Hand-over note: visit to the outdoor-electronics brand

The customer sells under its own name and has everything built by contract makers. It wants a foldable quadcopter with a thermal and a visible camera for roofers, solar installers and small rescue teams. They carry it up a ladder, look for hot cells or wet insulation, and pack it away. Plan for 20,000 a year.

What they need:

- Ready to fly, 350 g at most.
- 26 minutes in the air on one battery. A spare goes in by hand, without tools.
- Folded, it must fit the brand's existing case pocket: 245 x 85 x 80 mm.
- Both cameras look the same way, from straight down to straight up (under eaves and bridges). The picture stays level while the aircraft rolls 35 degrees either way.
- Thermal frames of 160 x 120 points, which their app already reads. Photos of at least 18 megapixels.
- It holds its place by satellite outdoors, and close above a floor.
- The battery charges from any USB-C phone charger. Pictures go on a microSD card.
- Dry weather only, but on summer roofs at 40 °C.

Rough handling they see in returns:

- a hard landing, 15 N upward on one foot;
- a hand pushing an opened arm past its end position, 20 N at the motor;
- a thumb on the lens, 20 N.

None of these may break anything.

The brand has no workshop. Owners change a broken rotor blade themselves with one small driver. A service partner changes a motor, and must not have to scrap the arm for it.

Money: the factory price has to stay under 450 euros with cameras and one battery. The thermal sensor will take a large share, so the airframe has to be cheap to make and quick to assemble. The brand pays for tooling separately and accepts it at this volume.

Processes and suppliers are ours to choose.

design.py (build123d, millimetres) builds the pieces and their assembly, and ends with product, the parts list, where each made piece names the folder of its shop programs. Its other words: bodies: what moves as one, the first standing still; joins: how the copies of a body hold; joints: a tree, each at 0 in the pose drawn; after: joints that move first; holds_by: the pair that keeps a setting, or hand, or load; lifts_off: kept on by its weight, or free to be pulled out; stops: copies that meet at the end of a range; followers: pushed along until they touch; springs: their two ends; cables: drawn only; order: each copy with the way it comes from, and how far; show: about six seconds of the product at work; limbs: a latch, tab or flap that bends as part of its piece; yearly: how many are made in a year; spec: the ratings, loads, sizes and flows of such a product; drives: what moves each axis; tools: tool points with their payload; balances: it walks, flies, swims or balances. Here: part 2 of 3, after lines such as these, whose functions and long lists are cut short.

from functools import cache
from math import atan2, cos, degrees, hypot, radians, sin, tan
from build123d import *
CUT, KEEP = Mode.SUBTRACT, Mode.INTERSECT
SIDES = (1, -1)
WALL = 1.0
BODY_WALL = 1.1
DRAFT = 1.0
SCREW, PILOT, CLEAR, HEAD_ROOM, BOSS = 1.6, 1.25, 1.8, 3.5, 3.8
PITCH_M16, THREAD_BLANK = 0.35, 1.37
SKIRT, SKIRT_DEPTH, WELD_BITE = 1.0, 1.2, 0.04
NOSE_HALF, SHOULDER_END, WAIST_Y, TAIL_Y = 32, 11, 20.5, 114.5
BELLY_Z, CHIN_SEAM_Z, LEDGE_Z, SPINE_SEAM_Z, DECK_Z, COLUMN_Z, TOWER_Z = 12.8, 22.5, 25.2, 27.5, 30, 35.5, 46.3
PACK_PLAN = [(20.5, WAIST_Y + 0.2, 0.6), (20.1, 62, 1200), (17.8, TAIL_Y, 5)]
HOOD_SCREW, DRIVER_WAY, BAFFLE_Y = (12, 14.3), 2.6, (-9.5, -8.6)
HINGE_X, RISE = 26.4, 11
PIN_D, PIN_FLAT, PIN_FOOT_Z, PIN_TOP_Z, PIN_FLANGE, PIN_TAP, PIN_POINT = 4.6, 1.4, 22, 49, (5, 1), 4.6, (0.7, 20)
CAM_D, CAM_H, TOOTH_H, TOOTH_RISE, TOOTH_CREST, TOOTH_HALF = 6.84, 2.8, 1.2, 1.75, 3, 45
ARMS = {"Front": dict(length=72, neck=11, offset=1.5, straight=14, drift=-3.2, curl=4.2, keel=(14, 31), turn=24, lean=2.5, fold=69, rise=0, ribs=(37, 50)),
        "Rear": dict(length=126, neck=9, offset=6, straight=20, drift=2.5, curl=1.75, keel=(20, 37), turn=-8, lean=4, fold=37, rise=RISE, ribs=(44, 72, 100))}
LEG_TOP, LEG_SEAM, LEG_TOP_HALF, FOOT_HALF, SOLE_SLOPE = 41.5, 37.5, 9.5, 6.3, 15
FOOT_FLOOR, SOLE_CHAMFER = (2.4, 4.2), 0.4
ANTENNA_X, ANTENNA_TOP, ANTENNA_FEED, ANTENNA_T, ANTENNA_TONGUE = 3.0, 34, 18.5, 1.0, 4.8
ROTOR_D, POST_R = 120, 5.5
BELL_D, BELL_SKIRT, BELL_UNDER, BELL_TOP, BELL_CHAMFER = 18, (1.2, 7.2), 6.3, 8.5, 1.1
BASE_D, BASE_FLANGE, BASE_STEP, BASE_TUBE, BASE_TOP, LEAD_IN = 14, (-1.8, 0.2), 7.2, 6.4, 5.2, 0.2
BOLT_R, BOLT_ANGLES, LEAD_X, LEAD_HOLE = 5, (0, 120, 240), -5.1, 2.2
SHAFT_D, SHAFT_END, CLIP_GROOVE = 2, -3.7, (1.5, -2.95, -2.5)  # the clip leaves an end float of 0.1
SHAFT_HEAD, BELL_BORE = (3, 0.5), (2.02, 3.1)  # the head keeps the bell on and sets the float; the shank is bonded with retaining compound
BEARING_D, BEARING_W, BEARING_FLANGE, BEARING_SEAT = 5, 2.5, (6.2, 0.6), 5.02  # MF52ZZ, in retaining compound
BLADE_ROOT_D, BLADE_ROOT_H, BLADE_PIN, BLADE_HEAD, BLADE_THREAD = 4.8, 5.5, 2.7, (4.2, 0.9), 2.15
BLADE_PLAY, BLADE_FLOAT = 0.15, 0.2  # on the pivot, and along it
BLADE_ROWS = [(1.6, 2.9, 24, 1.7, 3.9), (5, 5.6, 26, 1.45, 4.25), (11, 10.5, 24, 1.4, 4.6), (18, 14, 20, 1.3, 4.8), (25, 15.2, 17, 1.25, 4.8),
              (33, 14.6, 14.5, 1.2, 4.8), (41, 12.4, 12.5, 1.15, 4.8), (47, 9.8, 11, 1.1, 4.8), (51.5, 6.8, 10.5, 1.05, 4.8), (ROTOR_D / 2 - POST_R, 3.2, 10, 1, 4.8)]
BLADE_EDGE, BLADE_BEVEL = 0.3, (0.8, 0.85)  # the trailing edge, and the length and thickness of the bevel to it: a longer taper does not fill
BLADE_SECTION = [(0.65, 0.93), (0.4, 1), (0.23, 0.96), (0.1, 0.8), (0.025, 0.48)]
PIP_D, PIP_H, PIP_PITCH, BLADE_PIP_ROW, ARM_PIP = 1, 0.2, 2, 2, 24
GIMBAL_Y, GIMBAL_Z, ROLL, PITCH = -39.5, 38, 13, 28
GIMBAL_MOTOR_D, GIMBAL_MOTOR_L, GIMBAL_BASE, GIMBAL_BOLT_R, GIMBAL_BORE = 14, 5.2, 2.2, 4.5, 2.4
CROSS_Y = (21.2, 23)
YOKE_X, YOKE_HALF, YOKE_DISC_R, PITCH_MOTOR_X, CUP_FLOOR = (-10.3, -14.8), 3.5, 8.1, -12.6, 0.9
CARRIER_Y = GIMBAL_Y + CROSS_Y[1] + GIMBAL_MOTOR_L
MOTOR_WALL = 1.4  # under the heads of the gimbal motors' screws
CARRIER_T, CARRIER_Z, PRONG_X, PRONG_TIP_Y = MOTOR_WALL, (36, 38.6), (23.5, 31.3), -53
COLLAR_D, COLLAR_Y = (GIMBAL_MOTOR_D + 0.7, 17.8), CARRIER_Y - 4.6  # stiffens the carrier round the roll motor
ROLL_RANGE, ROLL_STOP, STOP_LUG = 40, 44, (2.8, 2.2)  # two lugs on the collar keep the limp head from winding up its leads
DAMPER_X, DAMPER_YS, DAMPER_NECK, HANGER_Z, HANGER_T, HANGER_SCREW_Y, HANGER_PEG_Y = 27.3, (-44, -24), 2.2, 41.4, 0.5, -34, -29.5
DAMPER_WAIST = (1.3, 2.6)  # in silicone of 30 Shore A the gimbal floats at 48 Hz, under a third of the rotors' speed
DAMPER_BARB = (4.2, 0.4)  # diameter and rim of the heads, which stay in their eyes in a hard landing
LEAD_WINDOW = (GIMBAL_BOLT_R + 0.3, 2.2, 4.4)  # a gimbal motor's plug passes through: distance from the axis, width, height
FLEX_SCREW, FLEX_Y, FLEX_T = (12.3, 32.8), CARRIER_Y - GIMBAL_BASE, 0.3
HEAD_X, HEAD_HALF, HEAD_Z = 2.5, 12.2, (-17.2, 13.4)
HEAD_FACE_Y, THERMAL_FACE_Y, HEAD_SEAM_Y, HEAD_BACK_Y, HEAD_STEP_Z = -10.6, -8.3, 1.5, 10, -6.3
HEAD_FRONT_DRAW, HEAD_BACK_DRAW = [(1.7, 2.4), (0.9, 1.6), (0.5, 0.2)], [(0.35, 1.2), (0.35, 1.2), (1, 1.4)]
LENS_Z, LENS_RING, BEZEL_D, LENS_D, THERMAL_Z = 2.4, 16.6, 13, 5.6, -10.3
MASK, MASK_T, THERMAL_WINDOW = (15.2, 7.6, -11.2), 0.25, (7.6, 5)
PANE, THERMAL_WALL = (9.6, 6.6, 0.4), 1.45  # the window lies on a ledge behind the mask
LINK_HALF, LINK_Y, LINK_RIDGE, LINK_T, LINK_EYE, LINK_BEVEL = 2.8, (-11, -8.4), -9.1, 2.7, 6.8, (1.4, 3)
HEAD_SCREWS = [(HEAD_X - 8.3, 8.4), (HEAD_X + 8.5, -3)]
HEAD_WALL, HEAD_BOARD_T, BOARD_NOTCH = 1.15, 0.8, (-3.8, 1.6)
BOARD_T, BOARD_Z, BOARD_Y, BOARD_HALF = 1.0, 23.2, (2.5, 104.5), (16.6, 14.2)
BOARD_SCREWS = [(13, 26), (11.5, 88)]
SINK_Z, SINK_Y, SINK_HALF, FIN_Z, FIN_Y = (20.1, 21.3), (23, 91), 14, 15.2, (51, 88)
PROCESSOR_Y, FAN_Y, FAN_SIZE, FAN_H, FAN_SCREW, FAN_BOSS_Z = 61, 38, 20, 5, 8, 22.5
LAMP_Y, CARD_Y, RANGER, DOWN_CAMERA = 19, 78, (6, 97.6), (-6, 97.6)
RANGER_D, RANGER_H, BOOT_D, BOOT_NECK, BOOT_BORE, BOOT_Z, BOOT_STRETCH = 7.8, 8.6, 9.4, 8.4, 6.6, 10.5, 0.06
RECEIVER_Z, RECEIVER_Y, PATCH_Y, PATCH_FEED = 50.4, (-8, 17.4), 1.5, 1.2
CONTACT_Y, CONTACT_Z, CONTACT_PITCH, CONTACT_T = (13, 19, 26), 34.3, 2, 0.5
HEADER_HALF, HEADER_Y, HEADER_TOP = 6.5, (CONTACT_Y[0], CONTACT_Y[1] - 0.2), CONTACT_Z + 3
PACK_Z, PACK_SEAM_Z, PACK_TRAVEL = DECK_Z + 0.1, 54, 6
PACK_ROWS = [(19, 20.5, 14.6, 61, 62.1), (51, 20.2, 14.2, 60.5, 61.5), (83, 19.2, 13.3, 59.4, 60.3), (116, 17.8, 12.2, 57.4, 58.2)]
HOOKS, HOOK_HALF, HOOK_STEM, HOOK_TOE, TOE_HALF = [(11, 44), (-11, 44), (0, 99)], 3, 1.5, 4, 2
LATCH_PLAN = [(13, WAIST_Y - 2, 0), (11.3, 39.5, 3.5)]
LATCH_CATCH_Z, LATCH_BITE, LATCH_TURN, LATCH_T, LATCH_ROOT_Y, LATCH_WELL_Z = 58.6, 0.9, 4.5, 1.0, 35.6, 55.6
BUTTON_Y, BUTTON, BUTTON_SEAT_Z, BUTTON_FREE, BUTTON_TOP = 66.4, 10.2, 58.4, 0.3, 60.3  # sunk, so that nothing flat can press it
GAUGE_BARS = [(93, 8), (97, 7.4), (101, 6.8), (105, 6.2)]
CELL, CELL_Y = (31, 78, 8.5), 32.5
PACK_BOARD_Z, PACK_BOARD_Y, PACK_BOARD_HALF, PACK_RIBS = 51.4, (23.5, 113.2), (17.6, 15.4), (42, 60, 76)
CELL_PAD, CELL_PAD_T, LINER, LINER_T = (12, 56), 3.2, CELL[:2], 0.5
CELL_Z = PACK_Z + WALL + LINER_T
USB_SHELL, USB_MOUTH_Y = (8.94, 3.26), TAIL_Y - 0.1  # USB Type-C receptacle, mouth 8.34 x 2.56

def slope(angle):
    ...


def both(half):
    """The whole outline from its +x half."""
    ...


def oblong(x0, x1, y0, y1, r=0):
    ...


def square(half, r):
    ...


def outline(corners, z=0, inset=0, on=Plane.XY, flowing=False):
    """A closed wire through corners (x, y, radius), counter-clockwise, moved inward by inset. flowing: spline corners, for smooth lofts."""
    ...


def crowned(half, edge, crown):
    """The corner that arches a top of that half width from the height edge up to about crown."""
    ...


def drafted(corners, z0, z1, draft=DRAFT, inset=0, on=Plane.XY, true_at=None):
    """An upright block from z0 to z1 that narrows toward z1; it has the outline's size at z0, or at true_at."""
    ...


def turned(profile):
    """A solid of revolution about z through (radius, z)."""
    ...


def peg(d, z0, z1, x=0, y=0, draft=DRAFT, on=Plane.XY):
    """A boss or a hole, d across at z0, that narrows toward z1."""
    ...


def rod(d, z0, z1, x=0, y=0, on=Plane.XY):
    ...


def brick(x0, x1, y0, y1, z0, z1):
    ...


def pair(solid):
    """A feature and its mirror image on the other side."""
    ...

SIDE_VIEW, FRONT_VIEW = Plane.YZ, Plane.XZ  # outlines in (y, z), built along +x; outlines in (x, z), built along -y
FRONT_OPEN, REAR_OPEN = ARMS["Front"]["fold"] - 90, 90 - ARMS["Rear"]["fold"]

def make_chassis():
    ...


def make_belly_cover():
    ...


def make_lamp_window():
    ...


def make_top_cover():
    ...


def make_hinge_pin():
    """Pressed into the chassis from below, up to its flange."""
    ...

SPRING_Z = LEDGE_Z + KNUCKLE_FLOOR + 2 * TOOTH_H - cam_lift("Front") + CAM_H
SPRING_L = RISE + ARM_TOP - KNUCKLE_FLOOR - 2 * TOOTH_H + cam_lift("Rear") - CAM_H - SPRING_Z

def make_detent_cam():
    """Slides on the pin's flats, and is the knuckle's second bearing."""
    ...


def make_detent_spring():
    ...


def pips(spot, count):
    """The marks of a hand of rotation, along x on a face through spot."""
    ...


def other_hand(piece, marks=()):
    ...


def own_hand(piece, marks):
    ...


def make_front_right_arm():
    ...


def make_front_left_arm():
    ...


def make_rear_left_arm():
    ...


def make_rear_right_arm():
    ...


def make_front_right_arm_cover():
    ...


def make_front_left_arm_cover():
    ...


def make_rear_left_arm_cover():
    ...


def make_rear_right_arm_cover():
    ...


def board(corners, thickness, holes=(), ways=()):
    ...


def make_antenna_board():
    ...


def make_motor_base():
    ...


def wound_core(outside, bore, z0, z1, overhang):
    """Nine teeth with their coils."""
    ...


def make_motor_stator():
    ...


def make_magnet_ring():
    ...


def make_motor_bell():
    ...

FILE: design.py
def make_motor_shaft():
    """Its groove takes a DIN 6799 1.5 clip."""
    journal, head, under, (groove, low, high) = SHAFT_D / 2, SHAFT_HEAD[0] / 2, BELL_TOP - SHAFT_HEAD[1], CLIP_GROOVE
    with BuildPart() as part:
        with BuildSketch(Plane.XZ):
            Polygon((0, SHAFT_END), (journal - LEAD_IN, SHAFT_END), (journal, SHAFT_END + LEAD_IN), (journal, low), (groove / 2, low), (groove / 2, high), (journal, high),
                    (journal, under), (head, under), (head, BELL_TOP), (0, BELL_TOP), align=None)
        revolve(axis=Axis.Z)
    return part.part


def make_bearing_outer():
    flange_d, flange_t = BEARING_FLANGE
    with BuildPart() as part:
        add(turned([(2.1, 0), (flange_d / 2, 0), (flange_d / 2, flange_t), (BEARING_D / 2, flange_t), (BEARING_D / 2, BEARING_W), (2.1, BEARING_W),
                    (2.1, BEARING_W - 0.2), (1.55, BEARING_W - 0.2), (1.55, 0.2), (2.1, 0.2)]))
    return part.part


def make_bearing_inner():
    with BuildPart() as part:
        with BuildSketch():
            Circle(1.5)
            Circle(SHAFT_D / 2, mode=CUT)
        extrude(amount=BEARING_W)
    return part.part


def make_shaft_clip():
    with BuildPart() as part:
        with BuildSketch():
            Circle(2)
            Circle(CLIP_GROOVE[0] / 2, mode=CUT)
            with Locations((1.5, 0)):
                Rectangle(3, 1.28, mode=CUT)
        extrude(amount=0.4)
    return part.part


def blade_camber(row, share):
    """The point of a section's middle line at share of the half chord, +1 at the leading edge."""
    x, chord, pitch, _, z = row
    y = share * chord / 2 * cos(radians(pitch))
    return Vector(x, y, z + y * slope(pitch) + 0.04 * chord * (1 - share ** 2))


def blade_face(row, side):
    """Points of a section's upper (+1) or lower face, from the trailing edge forward."""
    _, chord, _, thickness, _ = row
    span = 2 - 2 * BLADE_BEVEL[0] / chord
    stations = [(-1, BLADE_EDGE), (1 - span, BLADE_BEVEL[1]), *((1 - span * aft, share * thickness) for aft, share in BLADE_SECTION)]
    return [blade_camber(row, place) + Vector(0, 0, side * thick / 2) for place, thick in stations]


@cache
def blade():
    back = [1, *(aft ** 0.5 for aft, _ in BLADE_SECTION)]
    sections = []
    for row in BLADE_ROWS:
        (top, *upper), (bottom, *lower) = blade_face(row, 1), blade_face(row, -1)
        foil = Edge.make_spline([*upper, blade_camber(row, 1), *reversed(lower)], parameters=[*(-b for b in back), 0, *reversed(back)])
        sections.append(Wire([foil, Edge.make_line(lower[0], bottom), Edge.make_line(bottom, top), Edge.make_line(top, upper[0])]))
    with BuildPart() as part:
        add(Solid.make_loft(sections))
        add([peg(BLADE_ROOT_D, BLADE_ROWS[0][4], z, draft=0.7) for z in (0, BLADE_ROOT_H)])
        add(rod(BLADE_PIN + BLADE_PLAY, -1, 8), mode=CUT)
    return part.part


def blade_pips(count):
    return pips(blade_face(BLADE_ROWS[BLADE_PIP_ROW], 1)[4], count)


def make_anticlockwise_blade():
    return own_hand(blade(), blade_pips(1))


def make_clockwise_blade():
    return other_hand(blade(), blade_pips(2))


BLADE_SCREW_TOP, BLADE_SOCKET = BLADE_ROOT_H + BLADE_FLOAT + BLADE_HEAD[1], (1.5, 1.2)


def make_blade_screw():
    """A shoulder screw, on which the blade swings; its shoulder, tight on the bell, carries the blade's pull of 52 N."""
    r, under = BLADE_HEAD[0] / 2, BLADE_ROOT_H + BLADE_FLOAT
    with BuildPart() as part:
        with BuildSketch(Plane.XZ):
            Polygon((0, -BLADE_THREAD), (SCREW / 2, -BLADE_THREAD), (SCREW / 2, -PITCH_M16), (THREAD_BLANK / 2, -PITCH_M16), (THREAD_BLANK / 2, 0), (BLADE_PIN / 2, 0),
                    (BLADE_PIN / 2, under), (r, under), (r, BLADE_SCREW_TOP - 0.25),
                    (r - 0.25, BLADE_SCREW_TOP), (0, BLADE_SCREW_TOP), align=None)
        revolve(axis=Axis.Z)
        with BuildSketch(Plane.XY.offset(BLADE_SCREW_TOP)):
            RegularPolygon(BLADE_SOCKET[0] / 2, 6, major_radius=False)
        extrude(amount=-BLADE_SOCKET[1], mode=CUT)
    return part.part


# ---------------------------------------------------------------- gimbal

def gimbal_bolts(start, count):
    return [(GIMBAL_BOLT_R * cos(radians(start + 360 * k / count)), GIMBAL_BOLT_R * sin(radians(start + 360 * k / count))) for k in range(count)]


def lead_window(z=0):
    x, width, height = LEAD_WINDOW
    return oblong(x - width / 2, x + width / 2, z - height / 2, z + height / 2, 0.7)


def make_gimbal_stator():
    """Foot, wound core and bearing tube of the bought motor."""
    with BuildPart() as part:
        add(rod(GIMBAL_MOTOR_D, 0, GIMBAL_BASE))
        add(rod(5, 0, GIMBAL_BASE + 1.1))
        add(wound_core(11.4, 4.8, GIMBAL_BASE + 0.2, GIMBAL_BASE + 0.9, 0.25).moved(Pos(0, 0, -0.05)))
        add(rod(3.25, -1, 6), mode=CUT)
        add([rod(SCREW, 0, GIMBAL_BASE - 0.1, x, y) for x, y in gimbal_bolts(60, 3)], mode=CUT)
    return part.part


def make_gimbal_rotor():
    """Can, magnet ring and hollow shaft of the bought motor."""
    r, top, under = GIMBAL_MOTOR_D / 2, GIMBAL_MOTOR_L, GIMBAL_BASE + 1.15
    with BuildPart() as part:
        add(turned([(GIMBAL_BORE / 2, 0.3), (1.6, 0.3), (1.6, under), (5.9, under), (5.9, GIMBAL_BASE + 0.2), (r, GIMBAL_BASE + 0.2), (r, top - 0.4), (r - 0.4, top), (GIMBAL_BORE / 2, top)]))
        add([rod(SCREW, under - 0.1, top, x, y) for x, y in gimbal_bolts(0, 2)], mode=CUT)
    return part.part


CARRIER_BACK = CARRIER_Y + CARRIER_T - 0.2
CARRIER_PLAN = [(PRONG_X[0], COLLAR_Y + 0.2, 4), (PRONG_X[0], -46, 10), (PRONG_X[0] + 0.9, PRONG_TIP_Y, 1.4), (PRONG_X[1] - 0.7, PRONG_TIP_Y, 1.4), (PRONG_X[1], -44, 20),
                (PRONG_X[1], -17.5, 2), (24, CARRIER_BACK, 2)]
CARRIER_TAB = [(5, GIMBAL_Z - 6.6, 0), (15, GIMBAL_Z - 7.8, 1.5), (15.2, GIMBAL_Z - 1.4, 0), (5, GIMBAL_Z - 1.4, 0)]


def make_gimbal_carrier():
    (low, high), (bore, collar), (x, z) = CARRIER_Z, COLLAR_D, FLEX_SCREW
    with BuildPart() as part:
        add(drafted(both(CARRIER_PLAN), low, high))
        trough = [(PRONG_X[0], -20, 2.5), *CARRIER_PLAN[1:5], (PRONG_X[1], -20, 2.5)]
        add(pair(drafted(trough, high + 1, low + WALL, inset=WALL - 0.05)), mode=CUT)
        # The roll motor's plate and collar, and the seat of its flexible circuit
        lugs = [brick(-12, 0, COLLAR_Y + 1, COLLAR_Y - 5, s * (YOKE_HALF - 0.1), s * (YOKE_HALF + STOP_LUG[0])).moved(Pos(0, 0, GIMBAL_Z) * Rot(0, s * ROLL_STOP, 0)) for s in SIDES]
        add(peg(collar, -CARRIER_Y - CARRIER_T, STOP_LUG[1] - COLLAR_Y, 0, GIMBAL_Z, on=FRONT_VIEW) & (brick(-12, 12, COLLAR_Y, 0, 20, 60) + lugs))
        add(drafted(CARRIER_TAB, -CARRIER_Y - CARRIER_T + 0.1, -CARRIER_Y, 0, on=FRONT_VIEW))
        add(peg(BOSS + 0.2, -CARRIER_Y - 0.5, -FLEX_Y, x, z, on=FRONT_VIEW))
        add(peg(bore + 0.26, -COLLAR_Y + 3, -CARRIER_Y, 0, GIMBAL_Z, on=FRONT_VIEW), mode=CUT)
        add(drafted(oblong(4, 10, z + 0.4, z + 2.3), -FLEX_Y, -COLLAR_Y + 1, 0, on=FRONT_VIEW), mode=CUT)
        # Holes for the roll motor's lead and screws, and for the flexible circuit
        add(drafted(lead_window(GIMBAL_Z), -FLEX_Y, -CARRIER_Y - 4, 0, on=FRONT_VIEW), mode=CUT)
        holes = [(x, z, PILOT), *[(u, GIMBAL_Z + v, CLEAR) for u, v in gimbal_bolts(60, 3)]]
        add([rod(d, -FLEX_Y + 0.2, -CARRIER_Y - 4, u, v, FRONT_VIEW) for u, v, d in holes], mode=CUT)
        # Eyes for the dampers, and the driver's way to the hanger's screw
        for y, d in (*[(y, DAMPER_NECK) for y in DAMPER_YS], (HANGER_SCREW_Y, HEAD_ROOM)):
            add(pair(rod(d, low - 1, low + 2, DAMPER_X, y)), mode=CUT)
    return part.part


def make_damper():
    neck, seat, top = DAMPER_NECK / 2, CARRIER_Z[0] + WALL, HANGER_Z + HANGER_T
    waist, (low, high) = DAMPER_WAIST[0] / 2, ((seat + HANGER_Z + s * DAMPER_WAIST[1]) / 2 for s in (-1, 1))
    barb, rim = DAMPER_BARB[0] / 2, DAMPER_BARB[1]
    with BuildPart() as part:
        with BuildSketch(Plane.XZ):
            with BuildLine():
                Polyline((waist + 0.3, high + 0.3), (2.1, HANGER_Z - 0.55), (2.1, HANGER_Z), (neck, HANGER_Z), (neck, top), (barb, top), (barb, top + rim), (0.8, top + 1.3), (0, top + 1.3),
                         (0, CARRIER_Z[0] - 0.75), (1, CARRIER_Z[0] - 0.75), (barb, CARRIER_Z[0] - rim), (barb, CARRIER_Z[0]), (neck, CARRIER_Z[0]), (neck, seat), (2.1, seat), (2.1, seat + 0.55),
                         (waist + 0.3, low - 0.3))
                RadiusArc((waist + 0.3, low - 0.3), (waist, low), 0.3)
                Line((waist, low), (waist, high))
                RadiusArc((waist, high), (waist + 0.3, high + 0.3), 0.3)
            make_face()
        revolve(axis=Axis.Z)
    return part.part


HANGER_PLAN = oblong(-2.7, 2.7, DAMPER_YS[0] - 2.7, DAMPER_YS[1] + 2.7, 1.5)
HANGER_HOLES = [*[(y, DAMPER_NECK) for y in DAMPER_YS], (HANGER_SCREW_Y, CLEAR), (HANGER_PEG_Y, 1.3)]


def make_damper_hanger():
    with BuildPart() as part:
        with BuildSketch():
            add(Face(outline(HANGER_PLAN)))
            for y, d in HANGER_HOLES:
                with Locations((0, y)):
                    Circle(d / 2, mode=CUT)
        extrude(amount=HANGER_T)
    return part.part


def make_roll_flex():
    """The flexible circuit that holds the roll motor's Hall sensors; its tracks join the motor's leads in the foot."""
    x, z = FLEX_SCREW
    with BuildPart() as part:
        add(drafted([(x - 2.6, z - 2.1, 0.4), (x + 2.4, z - 2.1, 0.4), (x + 2.4, z + 2.1, 0.4), (6.6, z + 2.1, 0), (5.9, z + 0.6, 0), (x - 2.6, z + 0.6, 0)], -FLEX_Y, -FLEX_Y + FLEX_T, 0, on=FRONT_VIEW))
        add(rod(CLEAR, -FLEX_Y - 1, -FLEX_Y + 1, x, z, FRONT_VIEW), mode=CUT)
    return part.part


def yoke_channel():
    return [drafted(oblong(YOKE_DISC_R + 0.3, CROSS_Y[0] - 0.3, 1.1 - YOKE_HALF, YOKE_HALF - 1.1, 0.6), YOKE_X[0] + 1, YOKE_X[1] + 1.1, on=SIDE_VIEW),
            drafted(oblong(-1.2, YOKE_DISC_R + 2, -1.3, 1.3, 1), YOKE_X[0] + 1, PITCH_MOTOR_X + CUP_FLOOR, on=SIDE_VIEW)]


def cross_plate_room(back=30):
    """All that lies behind the cross plate's drafted front face."""
    return drafted([(-16, CROSS_Y[0] - 0.17, 0), (10, CROSS_Y[0] + 0.1, 0), (10, back, 0), (-16, back, 0)], -10, 10, 0)


def cross_plate_seats():
    """Two steps in the cross plate, for the heads of its screws."""
    behind = cross_plate_room().moved(Pos(0, CROSS_Y[1] - MOTOR_WALL - CROSS_Y[0], 0))
    return [brick(-2.2, 10, CROSS_Y[0] - 1, CROSS_Y[1] - 1, s * (GIMBAL_BOLT_R - HEAD_ROOM / 2), s * 9) - behind for s in SIDES]


def make_roll_arm():
    inner, outer = YOKE_X
    with BuildPart() as part:
        # The cup of the pitch motor and the side bar
        add(peg(2 * YOKE_DISC_R + 0.1, inner, outer, on=SIDE_VIEW))
        add(drafted(oblong(0, CROSS_Y[1], -YOKE_HALF, YOKE_HALF), inner, outer, on=SIDE_VIEW))
        # The cross plate on the roll motor
        with BuildPart():
            add(rod(GIMBAL_MOTOR_D, -CROSS_Y[1], -CROSS_Y[0] + 1, on=FRONT_VIEW))
            add(brick(inner - 1, 0, CROSS_Y[0] - 1, CROSS_Y[1], 0.1 - YOKE_HALF, YOKE_HALF - 0.1))
            add(cross_plate_room(), mode=KEEP)
            add(cross_plate_seats(), mode=CUT)
        add(peg(GIMBAL_MOTOR_D + 0.2, outer - 0.5, PITCH_MOTOR_X, on=SIDE_VIEW), mode=CUT)
        add(yoke_channel(), mode=CUT)
        add(drafted(lead_window(), inner + 1, outer + 1, 0, on=SIDE_VIEW), mode=CUT)
        for y, z in gimbal_bolts(60, 3):
            add([rod(HEAD_ROOM, inner + 1, PITCH_MOTOR_X + CUP_FLOOR, y, z, SIDE_VIEW), rod(CLEAR, inner, outer, y, z, SIDE_VIEW)], mode=CUT)
        add([rod(CLEAR, -CROSS_Y[1] - 1, -CROSS_Y[0] + 1, x, z, FRONT_VIEW) for x, z in gimbal_bolts(90, 2)], mode=CUT)
    return part.part


def head_outline(y, inset=0, top=0, side=0, bottom=0, r=3.6):
    """The head's section at y, drawn in by top, side and bottom."""
    x0, x1, z0, z1 = HEAD_X - HEAD_HALF + side, HEAD_X + HEAD_HALF - side, HEAD_Z[0] + bottom, HEAD_Z[1] - top
    return outline([(x0, z0, r - 0.8), (x1, z0, r - 0.8), (x1, z1, r + 1.4), (x0, z1, r + 1.4)], -y, inset, FRONT_VIEW, True)


def head_dome(rim, face, draw, wall):
    """A shell's body from its rim to its face: the flanks lean in, then round off into the face."""
    rings = []
    for share, rounding in ((0, 0), (0.25, 0), (0.5, 0.01), (0.7, 0.06), (0.85, 0.2), (0.95, 0.52), (1, 1)):
        rings.append(head_outline(rim + (face - rim) * share, wall, *(lean * share + max(edge - wall * 0.5, 0) * rounding for lean, edge in draw)))
    return Solid.make_loft(rings)


def thermal_step(wall=0):
    face = THERMAL_FACE_Y + THERMAL_WALL * wall / HEAD_WALL
    return drafted([(-14, -20, 0), (face, -20, 0), (face, HEAD_STEP_Z + wall, 0), (-14, HEAD_STEP_Z + wall + 0.6, 0)], -15, 20, 0, on=SIDE_VIEW)


@cache
def head_front_body(wall=0):
    return head_dome(HEAD_SEAM_Y + wall, HEAD_FACE_Y + wall, HEAD_FRONT_DRAW, wall) - thermal_step(wall)


def head_lead_notch():
    return drafted([(-1.8, -2.5, 1.4), (HEAD_SEAM_Y + 1, -2.7, 0), (HEAD_SEAM_Y + 1, 2.7, 0), (-1.8, 2.5, 1.4)], HEAD_X - HEAD_HALF - 1, HEAD_X - HEAD_HALF + 2, 0, on=SIDE_VIEW)


LINK_X = PITCH_MOTOR_X - GIMBAL_MOTOR_L


def make_head_front():
    (front, back), ridge = LINK_Y, LINK_RIDGE
    with BuildPart() as part:
        add(head_front_body())
        # The link that reaches round the pitch motor to its rotor; it bears a push of 20 N on the lens
        side, outer = HEAD_X - HEAD_HALF, LINK_X - LINK_T
        link = [(outer, front + LINK_BEVEL[1], 1), (outer + LINK_BEVEL[0], front, 0.6), (side + 3.2, front, 0), (side + 3.2, back + 1.1, 0), (side + 0.8, 0, 0), (side - 0.02, 0, 0), (side - 0.15, back, 0),
                (YOKE_X[1] - 0.3, back, 0), (YOKE_X[1] - 0.7, back + 1, 0), (LINK_X, back + 1, 0.6), (LINK_X, GIMBAL_BOLT_R, 0), (outer, GIMBAL_BOLT_R, 0)]
        with BuildPart():
            add(drafted(link, -4, 4, 0))
            add(drafted([(front - 1, 0.1 - LINK_HALF, 0), (ridge, -LINK_HALF, 0), (8, -LINK_HALF, 0), (8, LINK_HALF, 0), (ridge, LINK_HALF, 0), (front - 1, LINK_HALF - 0.1, 0)], -25, 0, 0, on=SIDE_VIEW), mode=KEEP)
            for s in SIDES:  # bevels that clear the roll arm at the end of the pitch
                add(drafted([(ridge, s * LINK_HALF, 0), (ridge + 2, s * (LINK_HALF - 2), 0), (ridge + 2, s * (LINK_HALF + 1), 0)], YOKE_X[1] - 0.3, side - 0.15, 0, on=SIDE_VIEW), mode=CUT)
        add([peg(LINK_EYE, LINK_X, outer, y, z, on=SIDE_VIEW) for y, z in gimbal_bolts(0, 2)])
        add(peg(LENS_RING, -HEAD_FACE_Y - 1.2, -HEAD_FACE_Y + 1, HEAD_X, LENS_Z, 23, FRONT_VIEW))
        with BuildPart(mode=CUT):
            add(head_front_body(HEAD_WALL))
            add([peg(BOSS + 0.4, -HEAD_FACE_Y, -HEAD_SEAM_Y - 2, x, z, on=FRONT_VIEW) for x, z in HEAD_SCREWS], mode=CUT)
        add([peg(PILOT + 0.04, -HEAD_SEAM_Y, 7.6, x, z, 0.5, FRONT_VIEW) for x, z in HEAD_SCREWS], mode=CUT)
        # Seats of the bezel and the mask, the thermal window, the lead's notch, the rotor's screws
        add([rod(BEZEL_D + 0.1, 13, -HEAD_FACE_Y, HEAD_X, LENS_Z, FRONT_VIEW), rod(BEZEL_D - 1.5, 13, 8, HEAD_X, LENS_Z, FRONT_VIEW)], mode=CUT)
        add(drafted(mask_outline(), 9, -THERMAL_FACE_Y - 0.2, 0, -0.1, FRONT_VIEW), mode=CUT)
        add(drafted(window_outline(PANE), 9, -THERMAL_FACE_Y - 0.2 - PANE[2], 0, -0.06, FRONT_VIEW), mode=CUT)
        add(drafted(window_outline(), 9, 6, 0, -0.05, FRONT_VIEW), mode=CUT)
        add(head_lead_notch(), mode=CUT)
        for y, z in gimbal_bolts(0, 2):
            add([rod(CLEAR, outer, LINK_X + 0.5, y, z, SIDE_VIEW), rod(HEAD_ROOM - 0.1, outer - 1, LINK_X - MOTOR_WALL, y, z, SIDE_VIEW)], mode=CUT)
    return part.part


def mask_outline():
    width, height, z = MASK
    return oblong(HEAD_X - width / 2, HEAD_X + width / 2, z - height / 2, z + height / 2, 1)


def window_outline(size=THERMAL_WINDOW):
    width, height, *_ = size
    return oblong(HEAD_X - width / 2, HEAD_X + width / 2, THERMAL_Z - 0.6 - height / 2, THERMAL_Z - 0.6 + height / 2, 0.5)


@cache
def head_back_body(wall=0):
    return head_dome(HEAD_SEAM_Y - wall, HEAD_BACK_Y - wall, HEAD_BACK_DRAW, wall)


HEAD_SCREW_Y = HEAD_SEAM_Y + HEAD_BOARD_T + HEAD_WALL


def head_screw_wells():
    return [peg(HEAD_ROOM + 0.25, -HEAD_BACK_Y - 1, -HEAD_SCREW_Y, x, z, on=FRONT_VIEW) for x, z in HEAD_SCREWS]


def make_head_back():
    with BuildPart() as part:
        add(head_back_body())
        with BuildPart(mode=CUT):
            add(head_back_body(HEAD_WALL))
            add([peg(6.2, -HEAD_BACK_Y, -HEAD_SEAM_Y - HEAD_BOARD_T, x, z, on=FRONT_VIEW) for x, z in HEAD_SCREWS], mode=CUT)
        add(head_screw_wells(), mode=CUT)
        add([rod(CLEAR, -HEAD_SEAM_Y, -HEAD_BACK_Y, x, z, FRONT_VIEW) for x, z in HEAD_SCREWS], mode=CUT)
    return part.part


def make_lens_bezel():
    with BuildPart() as part:
        add(turned([(BEZEL_D / 2, 0), (BEZEL_D / 2, 0.9), (4.9, 0.9), (LENS_D / 2 + 0.1, -1.8), (LENS_D / 2 + 0.1, -2.6), (3.6, -2.6), (BEZEL_D / 2 - 0.8, -0.1), (BEZEL_D / 2 - 0.8, 0)]))
    return part.part


def make_thermal_mask():
    with BuildPart() as part:
        add(drafted(mask_outline(), 0, MASK_T, 0))
        add(drafted(window_outline(), -1, 1, 0), mode=CUT)
    return part.part


def make_thermal_window():
    with BuildPart() as part:
        add(drafted(window_outline(PANE), 0, -PANE[2], 0))
    return part.part


def make_visible_camera():
    """Sensor, holder and lens as bought, standing on the head board."""
    height = HEAD_SEAM_Y - HEAD_FACE_Y - 2.7
    with BuildPart() as part:
        add(drafted(square(5.6, 0.6), 0, 4, 0))
        add(turned([(0, 4), (4.4, 4), (4.4, height - 0.6), (3.8, height), (LENS_D / 2 - 0.3, height), (LENS_D / 2 - 0.3, height + 0.3), (1.6, height + 0.7), (0, height + 0.9)]))
    return part.part


def make_thermal_core():
    """The shuttered core, 12.7 x 10.5 x 7.2, in its socket."""
    with BuildPart() as part:
        add(drafted(oblong(-5.9, 5.9, -5.25, 5.25, 0.4), 0, 4.2, 0))
        add(drafted(square(4.3, 0.3), 4.2, 6.4, 0))
        add(drafted(oblong(-6.35, 6.35, -5.25, 5.25, 1), 6.4, 8.2, 0))
        add(peg(3.6, 8.2, 7.6, draft=30), mode=CUT)
    return part.part


HEAD_BOARD_X = (HEAD_X - HEAD_HALF + 1.35, HEAD_X + HEAD_HALF - 1.35)
HEAD_BOARD_PLAN = [*oblong(*HEAD_BOARD_X, HEAD_Z[0] + 1.5, HEAD_Z[1] - 1.35, 3.2),
                   (HEAD_BOARD_X[0], BOARD_NOTCH[1], 0.5), (*BOARD_NOTCH, 1), (BOARD_NOTCH[0], -BOARD_NOTCH[1], 1), (HEAD_BOARD_X[0], -BOARD_NOTCH[1], 0.5)]


def make_head_board():
    """The camera lead passes its notch and crosses behind it, free to twist as the head pitches."""
    return board(HEAD_BOARD_PLAN, HEAD_BOARD_T, HEAD_SCREWS)


# ---------------------------------------------------------------- boards, cooling and sensors

def mirrored(spots):
    return [(s * x, y) for x, y in spots for s in SIDES]

MAIN_BOARD_PLAN = both([(BOARD_HALF[0], BOARD_Y[0], 1.5), (BOARD_HALF[0], 62, 0), (BOARD_HALF[1], BOARD_Y[1], 2)])
RECEIVER_PLAN = oblong(-15, 15, *RECEIVER_Y, 2)
PACK_BOARD_PLAN = both([(PACK_BOARD_HALF[0], PACK_BOARD_Y[0], 1.5), (PACK_BOARD_HALF[0], 62, 0), (PACK_BOARD_HALF[1], PACK_BOARD_Y[1], 3.5)])


def make_main_board():
    """The driver reaches the hood's screws through its two larger holes."""
    return board(MAIN_BOARD_PLAN, BOARD_T, mirrored(BOARD_SCREWS), mirrored([HOOD_SCREW]))


def make_receiver_board():
    return board(RECEIVER_PLAN, BOARD_T, mirrored([HOOD_SCREW]))


def make_battery_board():
    return board(PACK_BOARD_PLAN, BOARD_T)


def package(length, width, height, r=0.2):
    """A bought part that is a plain block, standing on z = 0."""
    with BuildPart() as part:
        with BuildSketch():
            RectangleRounded(length, width, r)
        extrude(amount=height)
    return part.part


PROCESSOR_H = 1.2
FAN_SCREWS = [(FAN_SCREW, FAN_Y - FAN_SCREW), (-FAN_SCREW, FAN_Y + FAN_SCREW)]


def make_processor():
    return package(15, 15, PROCESSOR_H)


def make_thermal_pad():
    return package(14, 14, 1)  # squeezed to 0.7


def heat_sink_casting():
    under, top = SINK_Z
    with BuildPart() as part:
        add(drafted(both([(SINK_HALF + 1.4, SINK_Y[0], 2), (SINK_HALF + 1.4, 60, 0), (SINK_HALF, SINK_Y[1], 2)]), top, under, 3))
        add(drafted(oblong(-5, 5, SINK_Y[0] - 2, SINK_Y[0] + 4.7, 1.5), top + 1, under - 1, 0), mode=CUT)  # room for the fan's plug
        for k in range(6):
            x = 4.2 * (k - 2.5)
            add(drafted(oblong(x - 0.8, x + 0.8, FIN_Y[0], FIN_Y[1] - 4 * (k in (0, 5)), 0.7), under + 0.3, FIN_Z, 3))
        for x, y in mirrored(BOARD_SCREWS):
            add(peg(4.2, top - 0.3, BOARD_Z, x, y, 3))
        add([peg(4.2, top - 0.3, FAN_BOSS_Z, x, y, 3) for x, y in FAN_SCREWS])
    return part.part


def make_heat_sink():
    with BuildPart() as part:
        add(heat_sink_casting())
        with Locations(*mirrored(BOARD_SCREWS)):
            Hole(CLEAR / 2)
        with Locations(*FAN_SCREWS):
            Hole(SCREW / 2)
    return part.part


def make_fan():
    """A bought blower; it draws from below and blows aft along the fins."""
    with BuildPart() as part:
        add(drafted(square(FAN_SIZE / 2, 2), 0, -FAN_H, 0))
        add([rod(15, -0.8, 0.6 - FAN_H), rod(12, -1, -FAN_H - 1), brick(-5, 7.4, 0, 11, -0.8, 0.6 - FAN_H)], mode=CUT)
        add(rod(8, -0.5, 0.4 - FAN_H))
        with PolarLocations(0, 11):
            add(brick(3.5, 7, -0.15, 0.15, -1.1, 0.9 - FAN_H))
        for x, y in FAN_SCREWS:
            add([rod(CLEAR, 1, -FAN_H, x, y - FAN_Y), rod(HEAD_ROOM + 0.6, -1.7, -FAN_H - 1, x * 1.04, (y - FAN_Y) * 1.04)], mode=CUT)
    return part.part


def make_ranger():
    """An ultrasonic transducer on its stand-off; its face stays inside the belly."""
    r = RANGER_D / 2
    with BuildPart() as part:
        add(turned([(0, 0), (2.6, 0), (2.6, 3), (r, 3), (r, RANGER_H), (r - 0.7, RANGER_H), (r - 0.7, RANGER_H - 0.4), (0, RANGER_H - 0.4)]))
    return part.part


def make_ranger_boot():
    """A soft grommet in the belly cover, which takes its knocks; its funnelled cuff is stretched over the transducer."""
    r, neck, bore, socket = BOOT_D / 2, BOOT_NECK / 2, BOOT_BORE / 2, RANGER_D / 2 * (1 - BOOT_STRETCH)
    outside, tip = BOARD_Z - BELLY_Z, BOARD_Z - BOOT_Z
    with BuildPart() as part:
        add(turned([(socket, RANGER_H - 1.2), (RANGER_D / 2 + 0.1, RANGER_H - 1.8), (r - 0.1, RANGER_H - 1.8), (r, RANGER_H), (r, outside - WALL), (neck, outside - WALL), (neck, outside), (r, outside), (r, tip - 0.4), (r - 0.4, tip),
                    (bore + 0.1, tip), (bore, RANGER_H), (socket, RANGER_H)]))
    return part.part


def make_down_camera():
    with BuildPart() as part:
        add(drafted(square(4.25, 0.5), 0, 4, 0))
        add(turned([(0, 4), (3.1, 4), (3.1, 8.6), (1.6, 8.6), (1, 8.2), (0, 8.4)]))
    return part.part


def make_patch_antenna():
    with BuildPart() as part:
        add(drafted(square(7.5, 1), 0, 4, 0))
        add(rod(2, 4, 4.4, 0, PATCH_FEED))
    return part.part


def plug(width, length, height):
    """A board socket with its keyed plug in it."""
    with BuildPart() as part:
        add(brick(-width / 2, width / 2, -length / 2, length / 2, 0, height))
        add([brick(s * (width / 2 - 0.9), s * (width / 2 - 0.7), -length, length / 2 - 1, height - 0.4, height + 1) for s in SIDES], mode=CUT)
    return part.part


def make_motor_plug():
    return plug(5.4, 4.5, 1.6)


def make_signal_plug():
    return plug(7, 3.4, 1.6)


def make_camera_plug():
    return plug(9, 3, 2.4)


def make_fan_plug():
    return plug(4.2, 4.5, 1.6)


def make_antenna_plug():
    with BuildPart() as part:
        add([brick(-1.4, 1.4, -1.4, 1.4, 0, 0.4), rod(2, 0.3, 2), brick(-0.7, 0.7, -2.6, 0, 1, 2)])
    return part.part


def make_card_holder():
    with BuildPart() as part:
        add(brick(-6.8, 6.8, -7.25, 7.25, 0, 1.9))
        add(brick(-5.55, 5.55, -9, 6, 0.6, 1.65), mode=CUT)  # microSD, 11 x 15 x 1
    return part.part


def make_memory_card():
    with BuildPart() as part:
        add(drafted([(5.5, 6, 0.8), (-4.2, 6, 0.8), (-4.2, 0, 0), (-5.5, -1.3, 0), (-5.5, -9, 0.8), (5.5, -9, 0.8)], 0.6, 1.6, 0))
    return part.part


def contacts(half, play=0):
    """Five blades, or their slots, from half the plan of one."""
    return [drafted(both(half), CONTACT_Z - 1.7 - play, CONTACT_Z + 1.7 + play, 0).moved(Pos(k * CONTACT_PITCH, 0, 0)) for k in range(-2, 3)]


def make_battery_header():
    half, (_, root, tip) = CONTACT_T / 2, CONTACT_Y
    with BuildPart() as part:
        add(brick(-HEADER_HALF, HEADER_HALF, *HEADER_Y, BOARD_Z + BOARD_T, HEADER_TOP))
        add(contacts([(half, root - 1, 0), (half, tip - 0.5, 0), (half - 0.15, tip, 0)]))
    return part.part


# ---------------------------------------------------------------- battery

def make_battery_socket():
    """The contact springs in its slots give way sideways, so that the hooks locate the pack; they are left out."""
    mouth, half = WAIST_Y + 1.8, CONTACT_T / 2 + 0.2
    with BuildPart() as part:
        add(brick(-HEADER_HALF, HEADER_HALF, mouth, WAIST_Y + 8, PACK_Z + WALL, HEADER_TOP))
        add(contacts([(half + 0.4, mouth - 0.1, 0), (half, mouth + 0.8, 0), (half, CONTACT_Y[2] + 0.3, 0)], 0.3), mode=CUT)
    return part.part


@cache
def tub_body(wall=0):
    low, lean = PACK_Z + wall, (PACK_SEAM_Z - PACK_Z) * slope(DRAFT)
    rings = [(low, lean + 0.5 + wall * 0.8), (low + 0.5, lean + wall), (PACK_SEAM_Z + wall, wall - wall * slope(DRAFT))]
    return Solid.make_loft([outline(both(PACK_PLAN), z, inset) for z, inset in rings], ruled=True)


def usb_opening(play=0.1):
    width, height = USB_SHELL
    z = PACK_BOARD_Z + BOARD_T
    return drafted(oblong(-width / 2, width / 2, z, z + height, 1.3), -TAIL_Y - 1, -TAIL_Y + 8, 0, -play, FRONT_VIEW)


def socket_window(reach=1):
    return drafted(oblong(-5.3, 5.3, CONTACT_Z - 2.2, CONTACT_Z + 2.2, 0.5), -WAIST_Y + reach, -WAIST_Y - 1.75, on=FRONT_VIEW, true_at=-WAIST_Y - 1)


def hook_windows(deeper=0):
    return [drafted(oblong(x - TOE_HALF - 0.2, x + TOE_HALF + 0.2, y - HOOK_TOE - 0.3, y), PACK_Z + 2, DECK_Z - BODY_WALL - 0.1 - deeper, true_at=DECK_Z - BODY_WALL) for x, y in HOOKS]


def pack_ribs(z0, z1, inner):
    """Ribs from the walls of tub or lid, between which the battery board is clamped; those at the sides reach in to inner."""
    plans = [*[oblong(inner, 24, y, y + 1.35) for y in PACK_RIBS], oblong(7, 8.35, CELL_Y + CELL[1] + 0.4, TAIL_Y + 3), oblong(10.3, 11.65, WAIST_Y - 3, PACK_BOARD_Y[0] + 1.5)]
    return [rib for plan in plans for rib in pair(drafted(plan, z0, z1, 0.55))]


def make_battery_tub():
    toe_top = DECK_Z - BODY_WALL - 0.1
    keel = toe_top - HOOK_STEM
    with BuildPart() as part:
        add(tub_body())
        add(tub_body(WALL), mode=CUT)
        # Three hooks that slide under the deck, bevelled to find their slots
        for x, y in HOOKS:
            toe = [(y - HOOK_TOE + 0.5, keel, 0), (y + 0.5, keel, 0), (y + 0.5, toe_top, 0), (y - HOOK_TOE + 0.8, toe_top, 0), (y - HOOK_TOE, toe_top - 0.3, 0), (y - HOOK_TOE, keel + 0.5, 0)]
            stem = [(x + u, z, 0) for u, z, _ in both([(TOE_HALF, keel, 0), (HOOK_HALF - 0.02, keel + 1, 0), (HOOK_HALF, PACK_Z + 0.5, 0)])]
            add([drafted(toe, x - TOE_HALF, x + TOE_HALF, 0, on=SIDE_VIEW), drafted(stem, -y - 0.02, -y - HOOK_STEM, 0, on=FRONT_VIEW)])
        add(hook_windows(), mode=CUT)
        # Ribs that guide the cells and the socket; the board lies in their steps while its leads are soldered from above
        with BuildPart():
            add(pack_ribs(PACK_Z + 0.6, PACK_BOARD_Z + BOARD_T - 0.2, CELL[0] / 2 + 0.15))
            add(tub_body(WALL / 2), mode=KEEP)
            add(drafted(PACK_BOARD_PLAN, PACK_BOARD_Z, PACK_SEAM_Z, -3, -0.12), mode=CUT)
        add(drafted(oblong(-7, 7, WAIST_Y + 8.05, WAIST_Y + 9.25), PACK_Z + 0.5, PACK_Z + 4, 0.5))
        add([usb_opening(), socket_window()], mode=CUT)
    return part.part


@cache
def pack_roof(sink=0):
    sections = [outline(both([(half + 4, 40, 0), (half + 4, PACK_SEAM_Z + 0.7 - 4 * (edge - PACK_SEAM_Z - 0.7) / (half - top), 0), (top, edge, 2.2), crowned(top, edge, crown)]), -y, sink, FRONT_VIEW, True)
                for y, half, top, edge, crown in PACK_ROWS]
    return Solid.make_loft(sections)


@cache
def lid_body(wall=0):
    tail = drafted([(TAIL_Y - 3.5, 60.5, 0), (TAIL_Y + 1, 55.6, 0), (TAIL_Y + 6, 66, 0)], -25, 25, 0, -wall, SIDE_VIEW)
    return (drafted(both(PACK_PLAN), PACK_SEAM_Z - 2 * wall, 66, 1.5, wall, true_at=PACK_SEAM_Z) & pack_roof(wall)) - tail


def latch_well(wall=0):
    """The closed well under the latch, which drains forward, with the shelf for the latch's root."""
    shelf = drafted(oblong(-20, 20, LATCH_ROOT_Y + wall, 50), PACK_SEAM_Z - 2, 64, true_at=60) & pack_roof(LATCH_T + wall)
    return drafted(both(LATCH_PLAN), 64, LATCH_WELL_Z - wall, inset=-wall, true_at=61) - shelf


def make_battery_lid():
    foot, bars = PACK_BOARD_Z + BOARD_T, [drafted(oblong(-w / 2, w / 2, y - 1, y + 1, 0.9), 56, 63, 0) for y, w in GAUGE_BARS]
    with BuildPart() as part:
        add(lid_body())
        # The skirt that is welded into the tub, the ribs that hold the board down, and the button's collar
        add(drafted(both(PACK_PLAN), PACK_SEAM_Z + 0.3, foot, inset=WALL - WELD_BITE, true_at=PACK_SEAM_Z))
        with BuildPart(mode=CUT):
            add(lid_body(WALL))
            add(drafted(both(PACK_PLAN), foot - 1, 66, 1.5, WALL + SKIRT, true_at=PACK_SEAM_Z), mode=KEEP)
            add([*pack_ribs(64, foot - 1, CELL[0] / 2), latch_well(WALL)], mode=CUT)
            add(drafted(square(BUTTON / 2 + 1, 2.8), 63, BUTTON_SEAT_Z, true_at=BUTTON_SEAT_Z).moved(Pos(0, BUTTON_Y, 0)), mode=CUT)
        add(drafted(square(BUTTON / 2, 1.8), BUTTON_SEAT_Z - 1, 63, 0).moved(Pos(0, BUTTON_Y, 0)), mode=CUT)
        add([latch_well(), *bars, usb_opening(), brick(-USB_SHELL[0] / 2 - 0.2, USB_SHELL[0] / 2 + 0.2, TAIL_Y - 3, TAIL_Y, foot - 1, PACK_SEAM_Z)], mode=CUT)
    return part.part


def make_battery_latch():
    """Its root is welded on to the shelf in the lid's well."""
    catch = WAIST_Y - 1.55
    tongue = [(catch - 2.6, LATCH_CATCH_Z - 1.3, 0), (WAIST_Y + 1.7, LATCH_CATCH_Z - 1.3, 0.8), (WAIST_Y + 1.8, 61.5, 0), (WAIST_Y + 0.5, 61.5, 0), (WAIST_Y + 0.4, LATCH_CATCH_Z - 0.1, 0),
              (catch, LATCH_CATCH_Z - 0.1, 0), (catch, LATCH_CATCH_Z + LATCH_BITE, 0), (catch - 0.6, LATCH_CATCH_Z + LATCH_BITE, 0), (catch - 2.6, LATCH_CATCH_Z - 0.4, 0)]
    flap = [(LATCH_PLAN[0][0] - 0.2, WAIST_Y + 0.15, 0.8), LATCH_PLAN[1]]
    with BuildPart() as part:
        add(drafted(both(flap), 56, 64, inset=0.3, true_at=60) & pack_roof())
        add(pack_roof(LATCH_T), mode=CUT)
        add(drafted(tongue, -7, 7, 0, on=SIDE_VIEW))
    return part.part


SWITCH_H, BUTTON_TRAVEL = (1.8, 2.5), 0.3  # the switch's 0.15, and the give of stem and board


def make_power_button():
    half, foot = BUTTON / 2 - 0.2, PACK_BOARD_Z + BOARD_T + SWITCH_H[1]
    with BuildPart() as part:
        add(drafted(square(half, 1.6), BUTTON_SEAT_Z - 0.5, BUTTON_TOP))
        add(drafted(square(half + 1, 2.4), BUTTON_SEAT_Z - BUTTON_FREE - 1.2, BUTTON_SEAT_Z - BUTTON_FREE))
        add(drafted(square(half - 1.2, 0.8), BUTTON_SEAT_Z - 2, BUTTON_TOP - 1.2), mode=CUT)
        add(peg(2.2, BUTTON_TOP - 0.7, foot))
    return part.part


def make_switch_body():
    with BuildPart() as part:
        add(brick(-2.1, 2.1, -1.6, 1.6, 0, SWITCH_H[0]))
        add(rod(2.05, 0.8, 3), mode=CUT)
    return part.part


def make_switch_plunger():
    with BuildPart() as part:
        add(rod(2, 1.1, SWITCH_H[1]))
    return part.part


GAUGE_Z = (54.8, 56)


def make_gauge_window():
    with BuildPart() as part:
        add(drafted(oblong(-4.8, 4.8, GAUGE_BARS[0][0] - 1.8, GAUGE_BARS[-1][0] + 1.3, 1), *GAUGE_Z))
        add([drafted(oblong(-w / 2, w / 2, y - 1, y + 1, 0.9), GAUGE_Z[1] - 0.2, 62, 0.5, 0.03, true_at=58) for y, w in GAUGE_BARS])
        add(pack_roof(), mode=KEEP)
    return part.part


def make_cell():
    with BuildPart() as part:
        Box(*CELL, align=(Align.CENTER, Align.MIN, Align.MIN))
        fillet(part.edges().filter_by(Axis.Y), 1.2)
    return part.part


CELL_PAD_PLAN, LINER_PLAN = (oblong(-width / 2, width / 2, -length / 2, length / 2, 2) for width, length in (CELL_PAD, LINER))


def make_cell_liner():
    """One seals the hooks' windows under the cells, the other keeps the battery board off them."""
    return board(LINER_PLAN, LINER_T)


def make_cell_pad():
    """The battery board presses it down to 2.3, and it gives further as the cells swell."""
    return board(CELL_PAD_PLAN, CELL_PAD_T)


def make_usb_socket():
    width, height = USB_SHELL
    with BuildPart() as part:
        add(drafted(oblong(-width / 2, width / 2, 0, height, 1.3), 0, 7.3, 0, on=FRONT_VIEW))
        add(drafted(oblong(-4.17, 4.17, 0.35, 2.91, 1.2), -1, 6.2, 0, on=FRONT_VIEW), mode=CUT)
        add(brick(-3.35, 3.35, -6.5, -1.7, height / 2 - 0.35, height / 2 + 0.35))
    return part.part


# ---------------------------------------------------------------- screws

def screw(length, head, point):
    r = SCREW / 2
    with BuildPart() as part:
        add(turned([(0, -length), (0.15 if point else 0.6, -length), (r, -length + (1.28 if point else 0.19)), (r, 0), (head / 2, 0), (head / 2, 0.6), (head / 2 - 0.15, 0.95), (1.02, 1.3), (0, 1.3)]))
        with Locations(Rot(0, 0, 0), Rot(0, 0, 90)):
            add(drafted([(-0.3, 0.5, 0), (0.3, 0.5, 0), (0.85, 1.4, 0), (-0.85, 1.4, 0)], -0.18, 0.18, 0, on=FRONT_VIEW), mode=CUT)
    return part.part


def make_short_tapping_screw():
    return screw(4, 3, True)


def make_tapping_screw():
    return screw(5, 3, True)


def make_middle_tapping_screw():
    return screw(6, 3, True)


def make_long_tapping_screw():
    return screw(8, 3, True)


def make_pitch_screw():
    return screw(2.5, 3.2, False)


def make_machine_screw():
    return screw(3, 3.2, False)


def make_fan_screw():
    return screw(4, 3.2, False)


def make_hinge_screw():
    """Long enough to draw the top cover down against the springs."""
    return screw(5, 3.2, False)


# ---------------------------------------------------------------- places

def sole_corner(kind, angle):
    """The corner of a foot that stands on the floor, as (y, z) in the body's frame."""
    hand = -1 if kind == "Front" else 1
    leg = Pos(HINGE_X, 0, ARMS[kind]["rise"]) * Rot(0, 0, angle) * Pos(ARMS[kind]["length"], hand * ARMS[kind]["offset"], 0) * Rot(0, 0, hand * ARMS[kind]["turn"])
    heel = SOLE_CHAMFER - 6.15
    corner = (leg * Pos(heel, 4.7, heel * slope(SOLE_SLOPE))).position
    return corner.Y, corner.Z


(FRONT_FOOT_Y, FRONT_FOOT_Z), (REAR_FOOT_Y, REAR_FOOT_Z) = sole_corner("Front", FRONT_OPEN), sole_corner("Rear", REAR_OPEN)
TILT = atan2(REAR_FOOT_Z - FRONT_FOOT_Z, REAR_FOOT_Y - FRONT_FOOT_Y)
STANCE = Pos(0, 0, FRONT_FOOT_Y * sin(TILT) - FRONT_FOOT_Z * cos(TILT)) * Rot(-degrees(TILT), 0, 0)
FLIP = Rot(0, 180, 0)


class Limb:
    """One arm with its motor. hand: +1 if it folds anticlockwise; spin: +1 if its rotor turns anticlockwise."""

    def __init__(self, number, name, side, hand, spin, azimuth):
        self.n, self.name, self.side, self.hand, self.spin, self.kind = number, name, side, hand, spin, name.split()[0]
        size = ARMS[self.kind]
        self.fold, opened = size["fold"], FRONT_OPEN if self.kind == "Front" else REAR_OPEN
        angle = opened if side > 0 else 180 - opened
        self.place = STANCE * Pos(side * HINGE_X, 0, size["rise"]) * Rot(0, 0, angle)
        self.leg = self.place * Pos(size["length"], hand * size["offset"], 0) * Rot(0, 0, hand * size["turn"])
        self.motor = self.place * Pos(size["length"], hand * size["offset"], LEG_TOP) * Rot(0, -size["lean"], 0)
        self.phase = azimuth - angle
        self.rotor = self.motor * Rot(0, 0, self.phase)
        self.posts = [self.rotor * Rot(0, 0, a) * Pos(POST_R, 0, BELL_TOP) for a in (0, 180)]
        self.antenna = self.leg * Pos(ANTENNA_X, 0, 0) * Location(SIDE_VIEW)
        self.cam = STANCE * Pos(side * HINGE_X, 0, 0) * (Pos(0, 0, SPRING_Z - CAM_H) if self.kind == "Front" else Pos(0, 0, SPRING_Z + SPRING_L + CAM_H) * FLIP)
        self.arm, self.cover, self.key = f"{name} arm-1", f"{name} arm cover-1", name.lower()
        first = 1 if self.kind == "Front" else 3
        self.blades = [f"{'Anticlockwise' if spin > 0 else 'Clockwise'} blade-{first + k}" for k in (0, 1)]

    def one(self, piece):
        return f"{piece}-{self.n}"

    def some(self, piece, count):
        return [f"{piece}-{count * (self.n - 1) + k + 1}" for k in range(count)]

    def bearings(self):
        return [self.motor * Pos(0, 0, BASE_FLANGE[0] - BEARING_FLANGE[1]), self.motor * Pos(0, 0, BASE_TOP + BEARING_FLANGE[1]) * FLIP]


LIMBS = [Limb(1, "Front left", 1, -1, 1, 48), Limb(2, "Front right", -1, 1, -1, 33), Limb(3, "Rear left", 1, 1, -1, 40), Limb(4, "Rear right", -1, -1, 1, 45)]
YOKE = STANCE * Pos(0, GIMBAL_Y, GIMBAL_Z) * Rot(0, -ROLL, 0)
HEAD = YOKE * Rot(PITCH, 0, 0)
FORWARD, BACKWARD, TO_RIGHT = Location(FRONT_VIEW), Location(FRONT_VIEW) * FLIP, Location(SIDE_VIEW) * Rot(180, 0, 0)
ROLL_STATOR = STANCE * Pos(0, CARRIER_Y, GIMBAL_Z) * FORWARD
ROLL_ROTOR = YOKE * Pos(0, CARRIER_Y - GIMBAL_Y, 0) * FORWARD * Rot(0, 0, 90)
PITCH_STATOR, PITCH_ROTOR = (place * Pos(PITCH_MOTOR_X, 0, 0) * TO_RIGHT for place in (YOKE, HEAD))
PACK_TOP, ON_CELLS = PACK_BOARD_Z + BOARD_T, STANCE * Pos(0, CELL_Y + CELL[1] / 2, CELL_Z + 2 * CELL[2])
HEAD_PLUG, RECEIVER_SOCKET, LENGTHWISE = (HEAD_X + 7.9, 5.6), (-10, 4.5), Rot(0, 0, 90)


def on_board(x, y):
    return STANCE * Pos(x, y, BOARD_Z + BOARD_T)


def under_board(x, y):
    return STANCE * Pos(x, y, BOARD_Z) * FLIP


def on_head_board(x, z):
    return HEAD * Pos(x, HEAD_SEAM_Y, z) * FORWARD


def foot_screws(stator, wall):
    return [stator * Pos(x, y, -wall) * FLIP for x, y in gimbal_bolts(60, 3)]


def can_screws(rotor):
    return [rotor * Pos(x, y, GIMBAL_MOTOR_L + MOTOR_WALL) for x, y in gimbal_bolts(0, 2)]


def from_below(spots):
    return [STANCE * Pos(s * x, y, z) * FLIP for x, y, z in spots for s in SIDES]


if __name__ == "__main__":
    base, stator, ring, bell, shaft, clip = make_motor_base(), make_motor_stator(), make_magnet_ring(), make_motor_bell(), make_motor_shaft(), make_shaft_clip()
    outer, inner, antenna, cam, spring, pin = make_bearing_outer(), make_bearing_inner(), make_antenna_board(), make_detent_cam(), make_detent_spring(), make_hinge_pin()
    left_blade, right_blade, blade_screw = make_anticlockwise_blade(), make_clockwise_blade(), make_blade_screw()
    gimbal_stator, gimbal_rotor, damper, hanger, cell = make_gimbal_stator(), make_gimbal_rotor(), make_damper(), make_damper_hanger(), make_cell()
    motor_plug, antenna_plug, signal_plug, camera_plug = make_motor_plug(), make_antenna_plug(), make_signal_plug(), make_camera_plug()
    machine_screw, pitch_screw, fan_screw, hinge_screw, liner = make_machine_screw(), make_pitch_screw(), make_fan_screw(), make_hinge_screw(), make_cell_liner()
    tapping_screw, middle_screw, long_screw = make_tapping_screw(), make_middle_tapping_screw(), make_long_tapping_screw()
    assembly = Compound(children=[
        STANCE * make_chassis(),  # Chassis-1
        STANCE * make_top_cover(),  # Top cover-1
        STANCE * make_belly_cover(),  # Belly cover-1
        STANCE * Pos(0, LAMP_Y, BELLY_Z) * make_lamp_window(),  # Lamp window-1
        *[STANCE * Pos(s * HINGE_X, 0, PIN_FOOT_Z) * pin for s in SIDES],  # Hinge pin
        *[STANCE * Pos(s * HINGE_X, 0, PIN_TOP_Z + WALL) * hinge_screw for s in SIDES],  # Hinge screw
        *[limb.cam * cam for limb in LIMBS],  # Detent cam
        *[STANCE * Pos(s * HINGE_X, 0, SPRING_Z) * spring for s in SIDES],  # Detent spring
        LIMBS[0].place * make_front_left_arm(),  # Front left arm-1
        LIMBS[1].place * make_front_right_arm(),  # Front right arm-1
        LIMBS[2].place * make_rear_left_arm(),  # Rear left arm-1
        LIMBS[3].place * make_rear_right_arm(),  # Rear right arm-1
        LIMBS[0].place * make_front_left_arm_cover(),  # Front left arm cover-1
        LIMBS[1].place * make_front_right_arm_cover(),  # Front right arm cover-1
        LIMBS[2].place * make_rear_left_arm_cover(),  # Rear left arm cover-1
        LIMBS[3].place * make_rear_right_arm_cover(),  # Rear right arm cover-1
        *[limb.antenna * antenna for limb in LIMBS],  # Antenna board
        *[limb.motor * base for limb in LIMBS],  # Motor base
        *[limb.motor * stator for limb in LIMBS],  # Motor stator
        *[place * outer for limb in LIMBS for place in limb.bearings()],  # Bearing outer ring
        *[place * inner for limb in LIMBS for place in limb.bearings()],  # Bearing inner ring
        *[limb.rotor * shaft for limb in LIMBS],  # Motor shaft
        *[limb.rotor * Pos(0, 0, CLIP_GROOVE[2] - 0.4) * clip for limb in LIMBS],  # Shaft clip
        *[limb.rotor * ring for limb in LIMBS],  # Magnet ring
        *[limb.rotor * bell for limb in LIMBS],  # Motor bell
        *[limb.motor * Rot(0, 0, a) * Pos(BOLT_R, 0, BASE_FLANGE[0] - WALL) * FLIP * machine_screw for limb in LIMBS for a in BOLT_ANGLES],  # Motor screw
        *[post * left_blade for limb in LIMBS if limb.spin > 0 for post in limb.posts],  # Anticlockwise blade
        *[post * right_blade for limb in LIMBS if limb.spin < 0 for post in limb.posts],  # Clockwise blade
        *[post * blade_screw for limb in LIMBS for post in limb.posts],  # Blade screw
        STANCE * make_gimbal_carrier(),  # Gimbal carrier-1
        *[STANCE * Pos(s * DAMPER_X, y, 0) * damper for s in SIDES for y in DAMPER_YS],  # Damper
        *[STANCE * Pos(s * DAMPER_X, 0, HANGER_Z) * hanger for s in SIDES],  # Damper hanger
        *[place * tapping_screw for place in from_below([(DAMPER_X, HANGER_SCREW_Y, HANGER_Z)])],  # Hanger screw
        STANCE * make_roll_flex(),  # Hall sensor flex-1
        STANCE * Pos(FLEX_SCREW[0], FLEX_Y - FLEX_T, FLEX_SCREW[1]) * FORWARD * make_short_tapping_screw(),  # Flex screw-1
        *[place * gimbal_stator for place in (ROLL_STATOR, PITCH_STATOR)],  # Gimbal stator
        *[place * gimbal_rotor for place in (ROLL_ROTOR, PITCH_ROTOR)],  # Gimbal rotor
        *[place * machine_screw for place in foot_screws(ROLL_STATOR, CARRIER_T) + can_screws(ROLL_ROTOR)],  # Roll screw
        *[place * pitch_screw for place in foot_screws(PITCH_STATOR, CUP_FLOOR)],  # Pitch screw
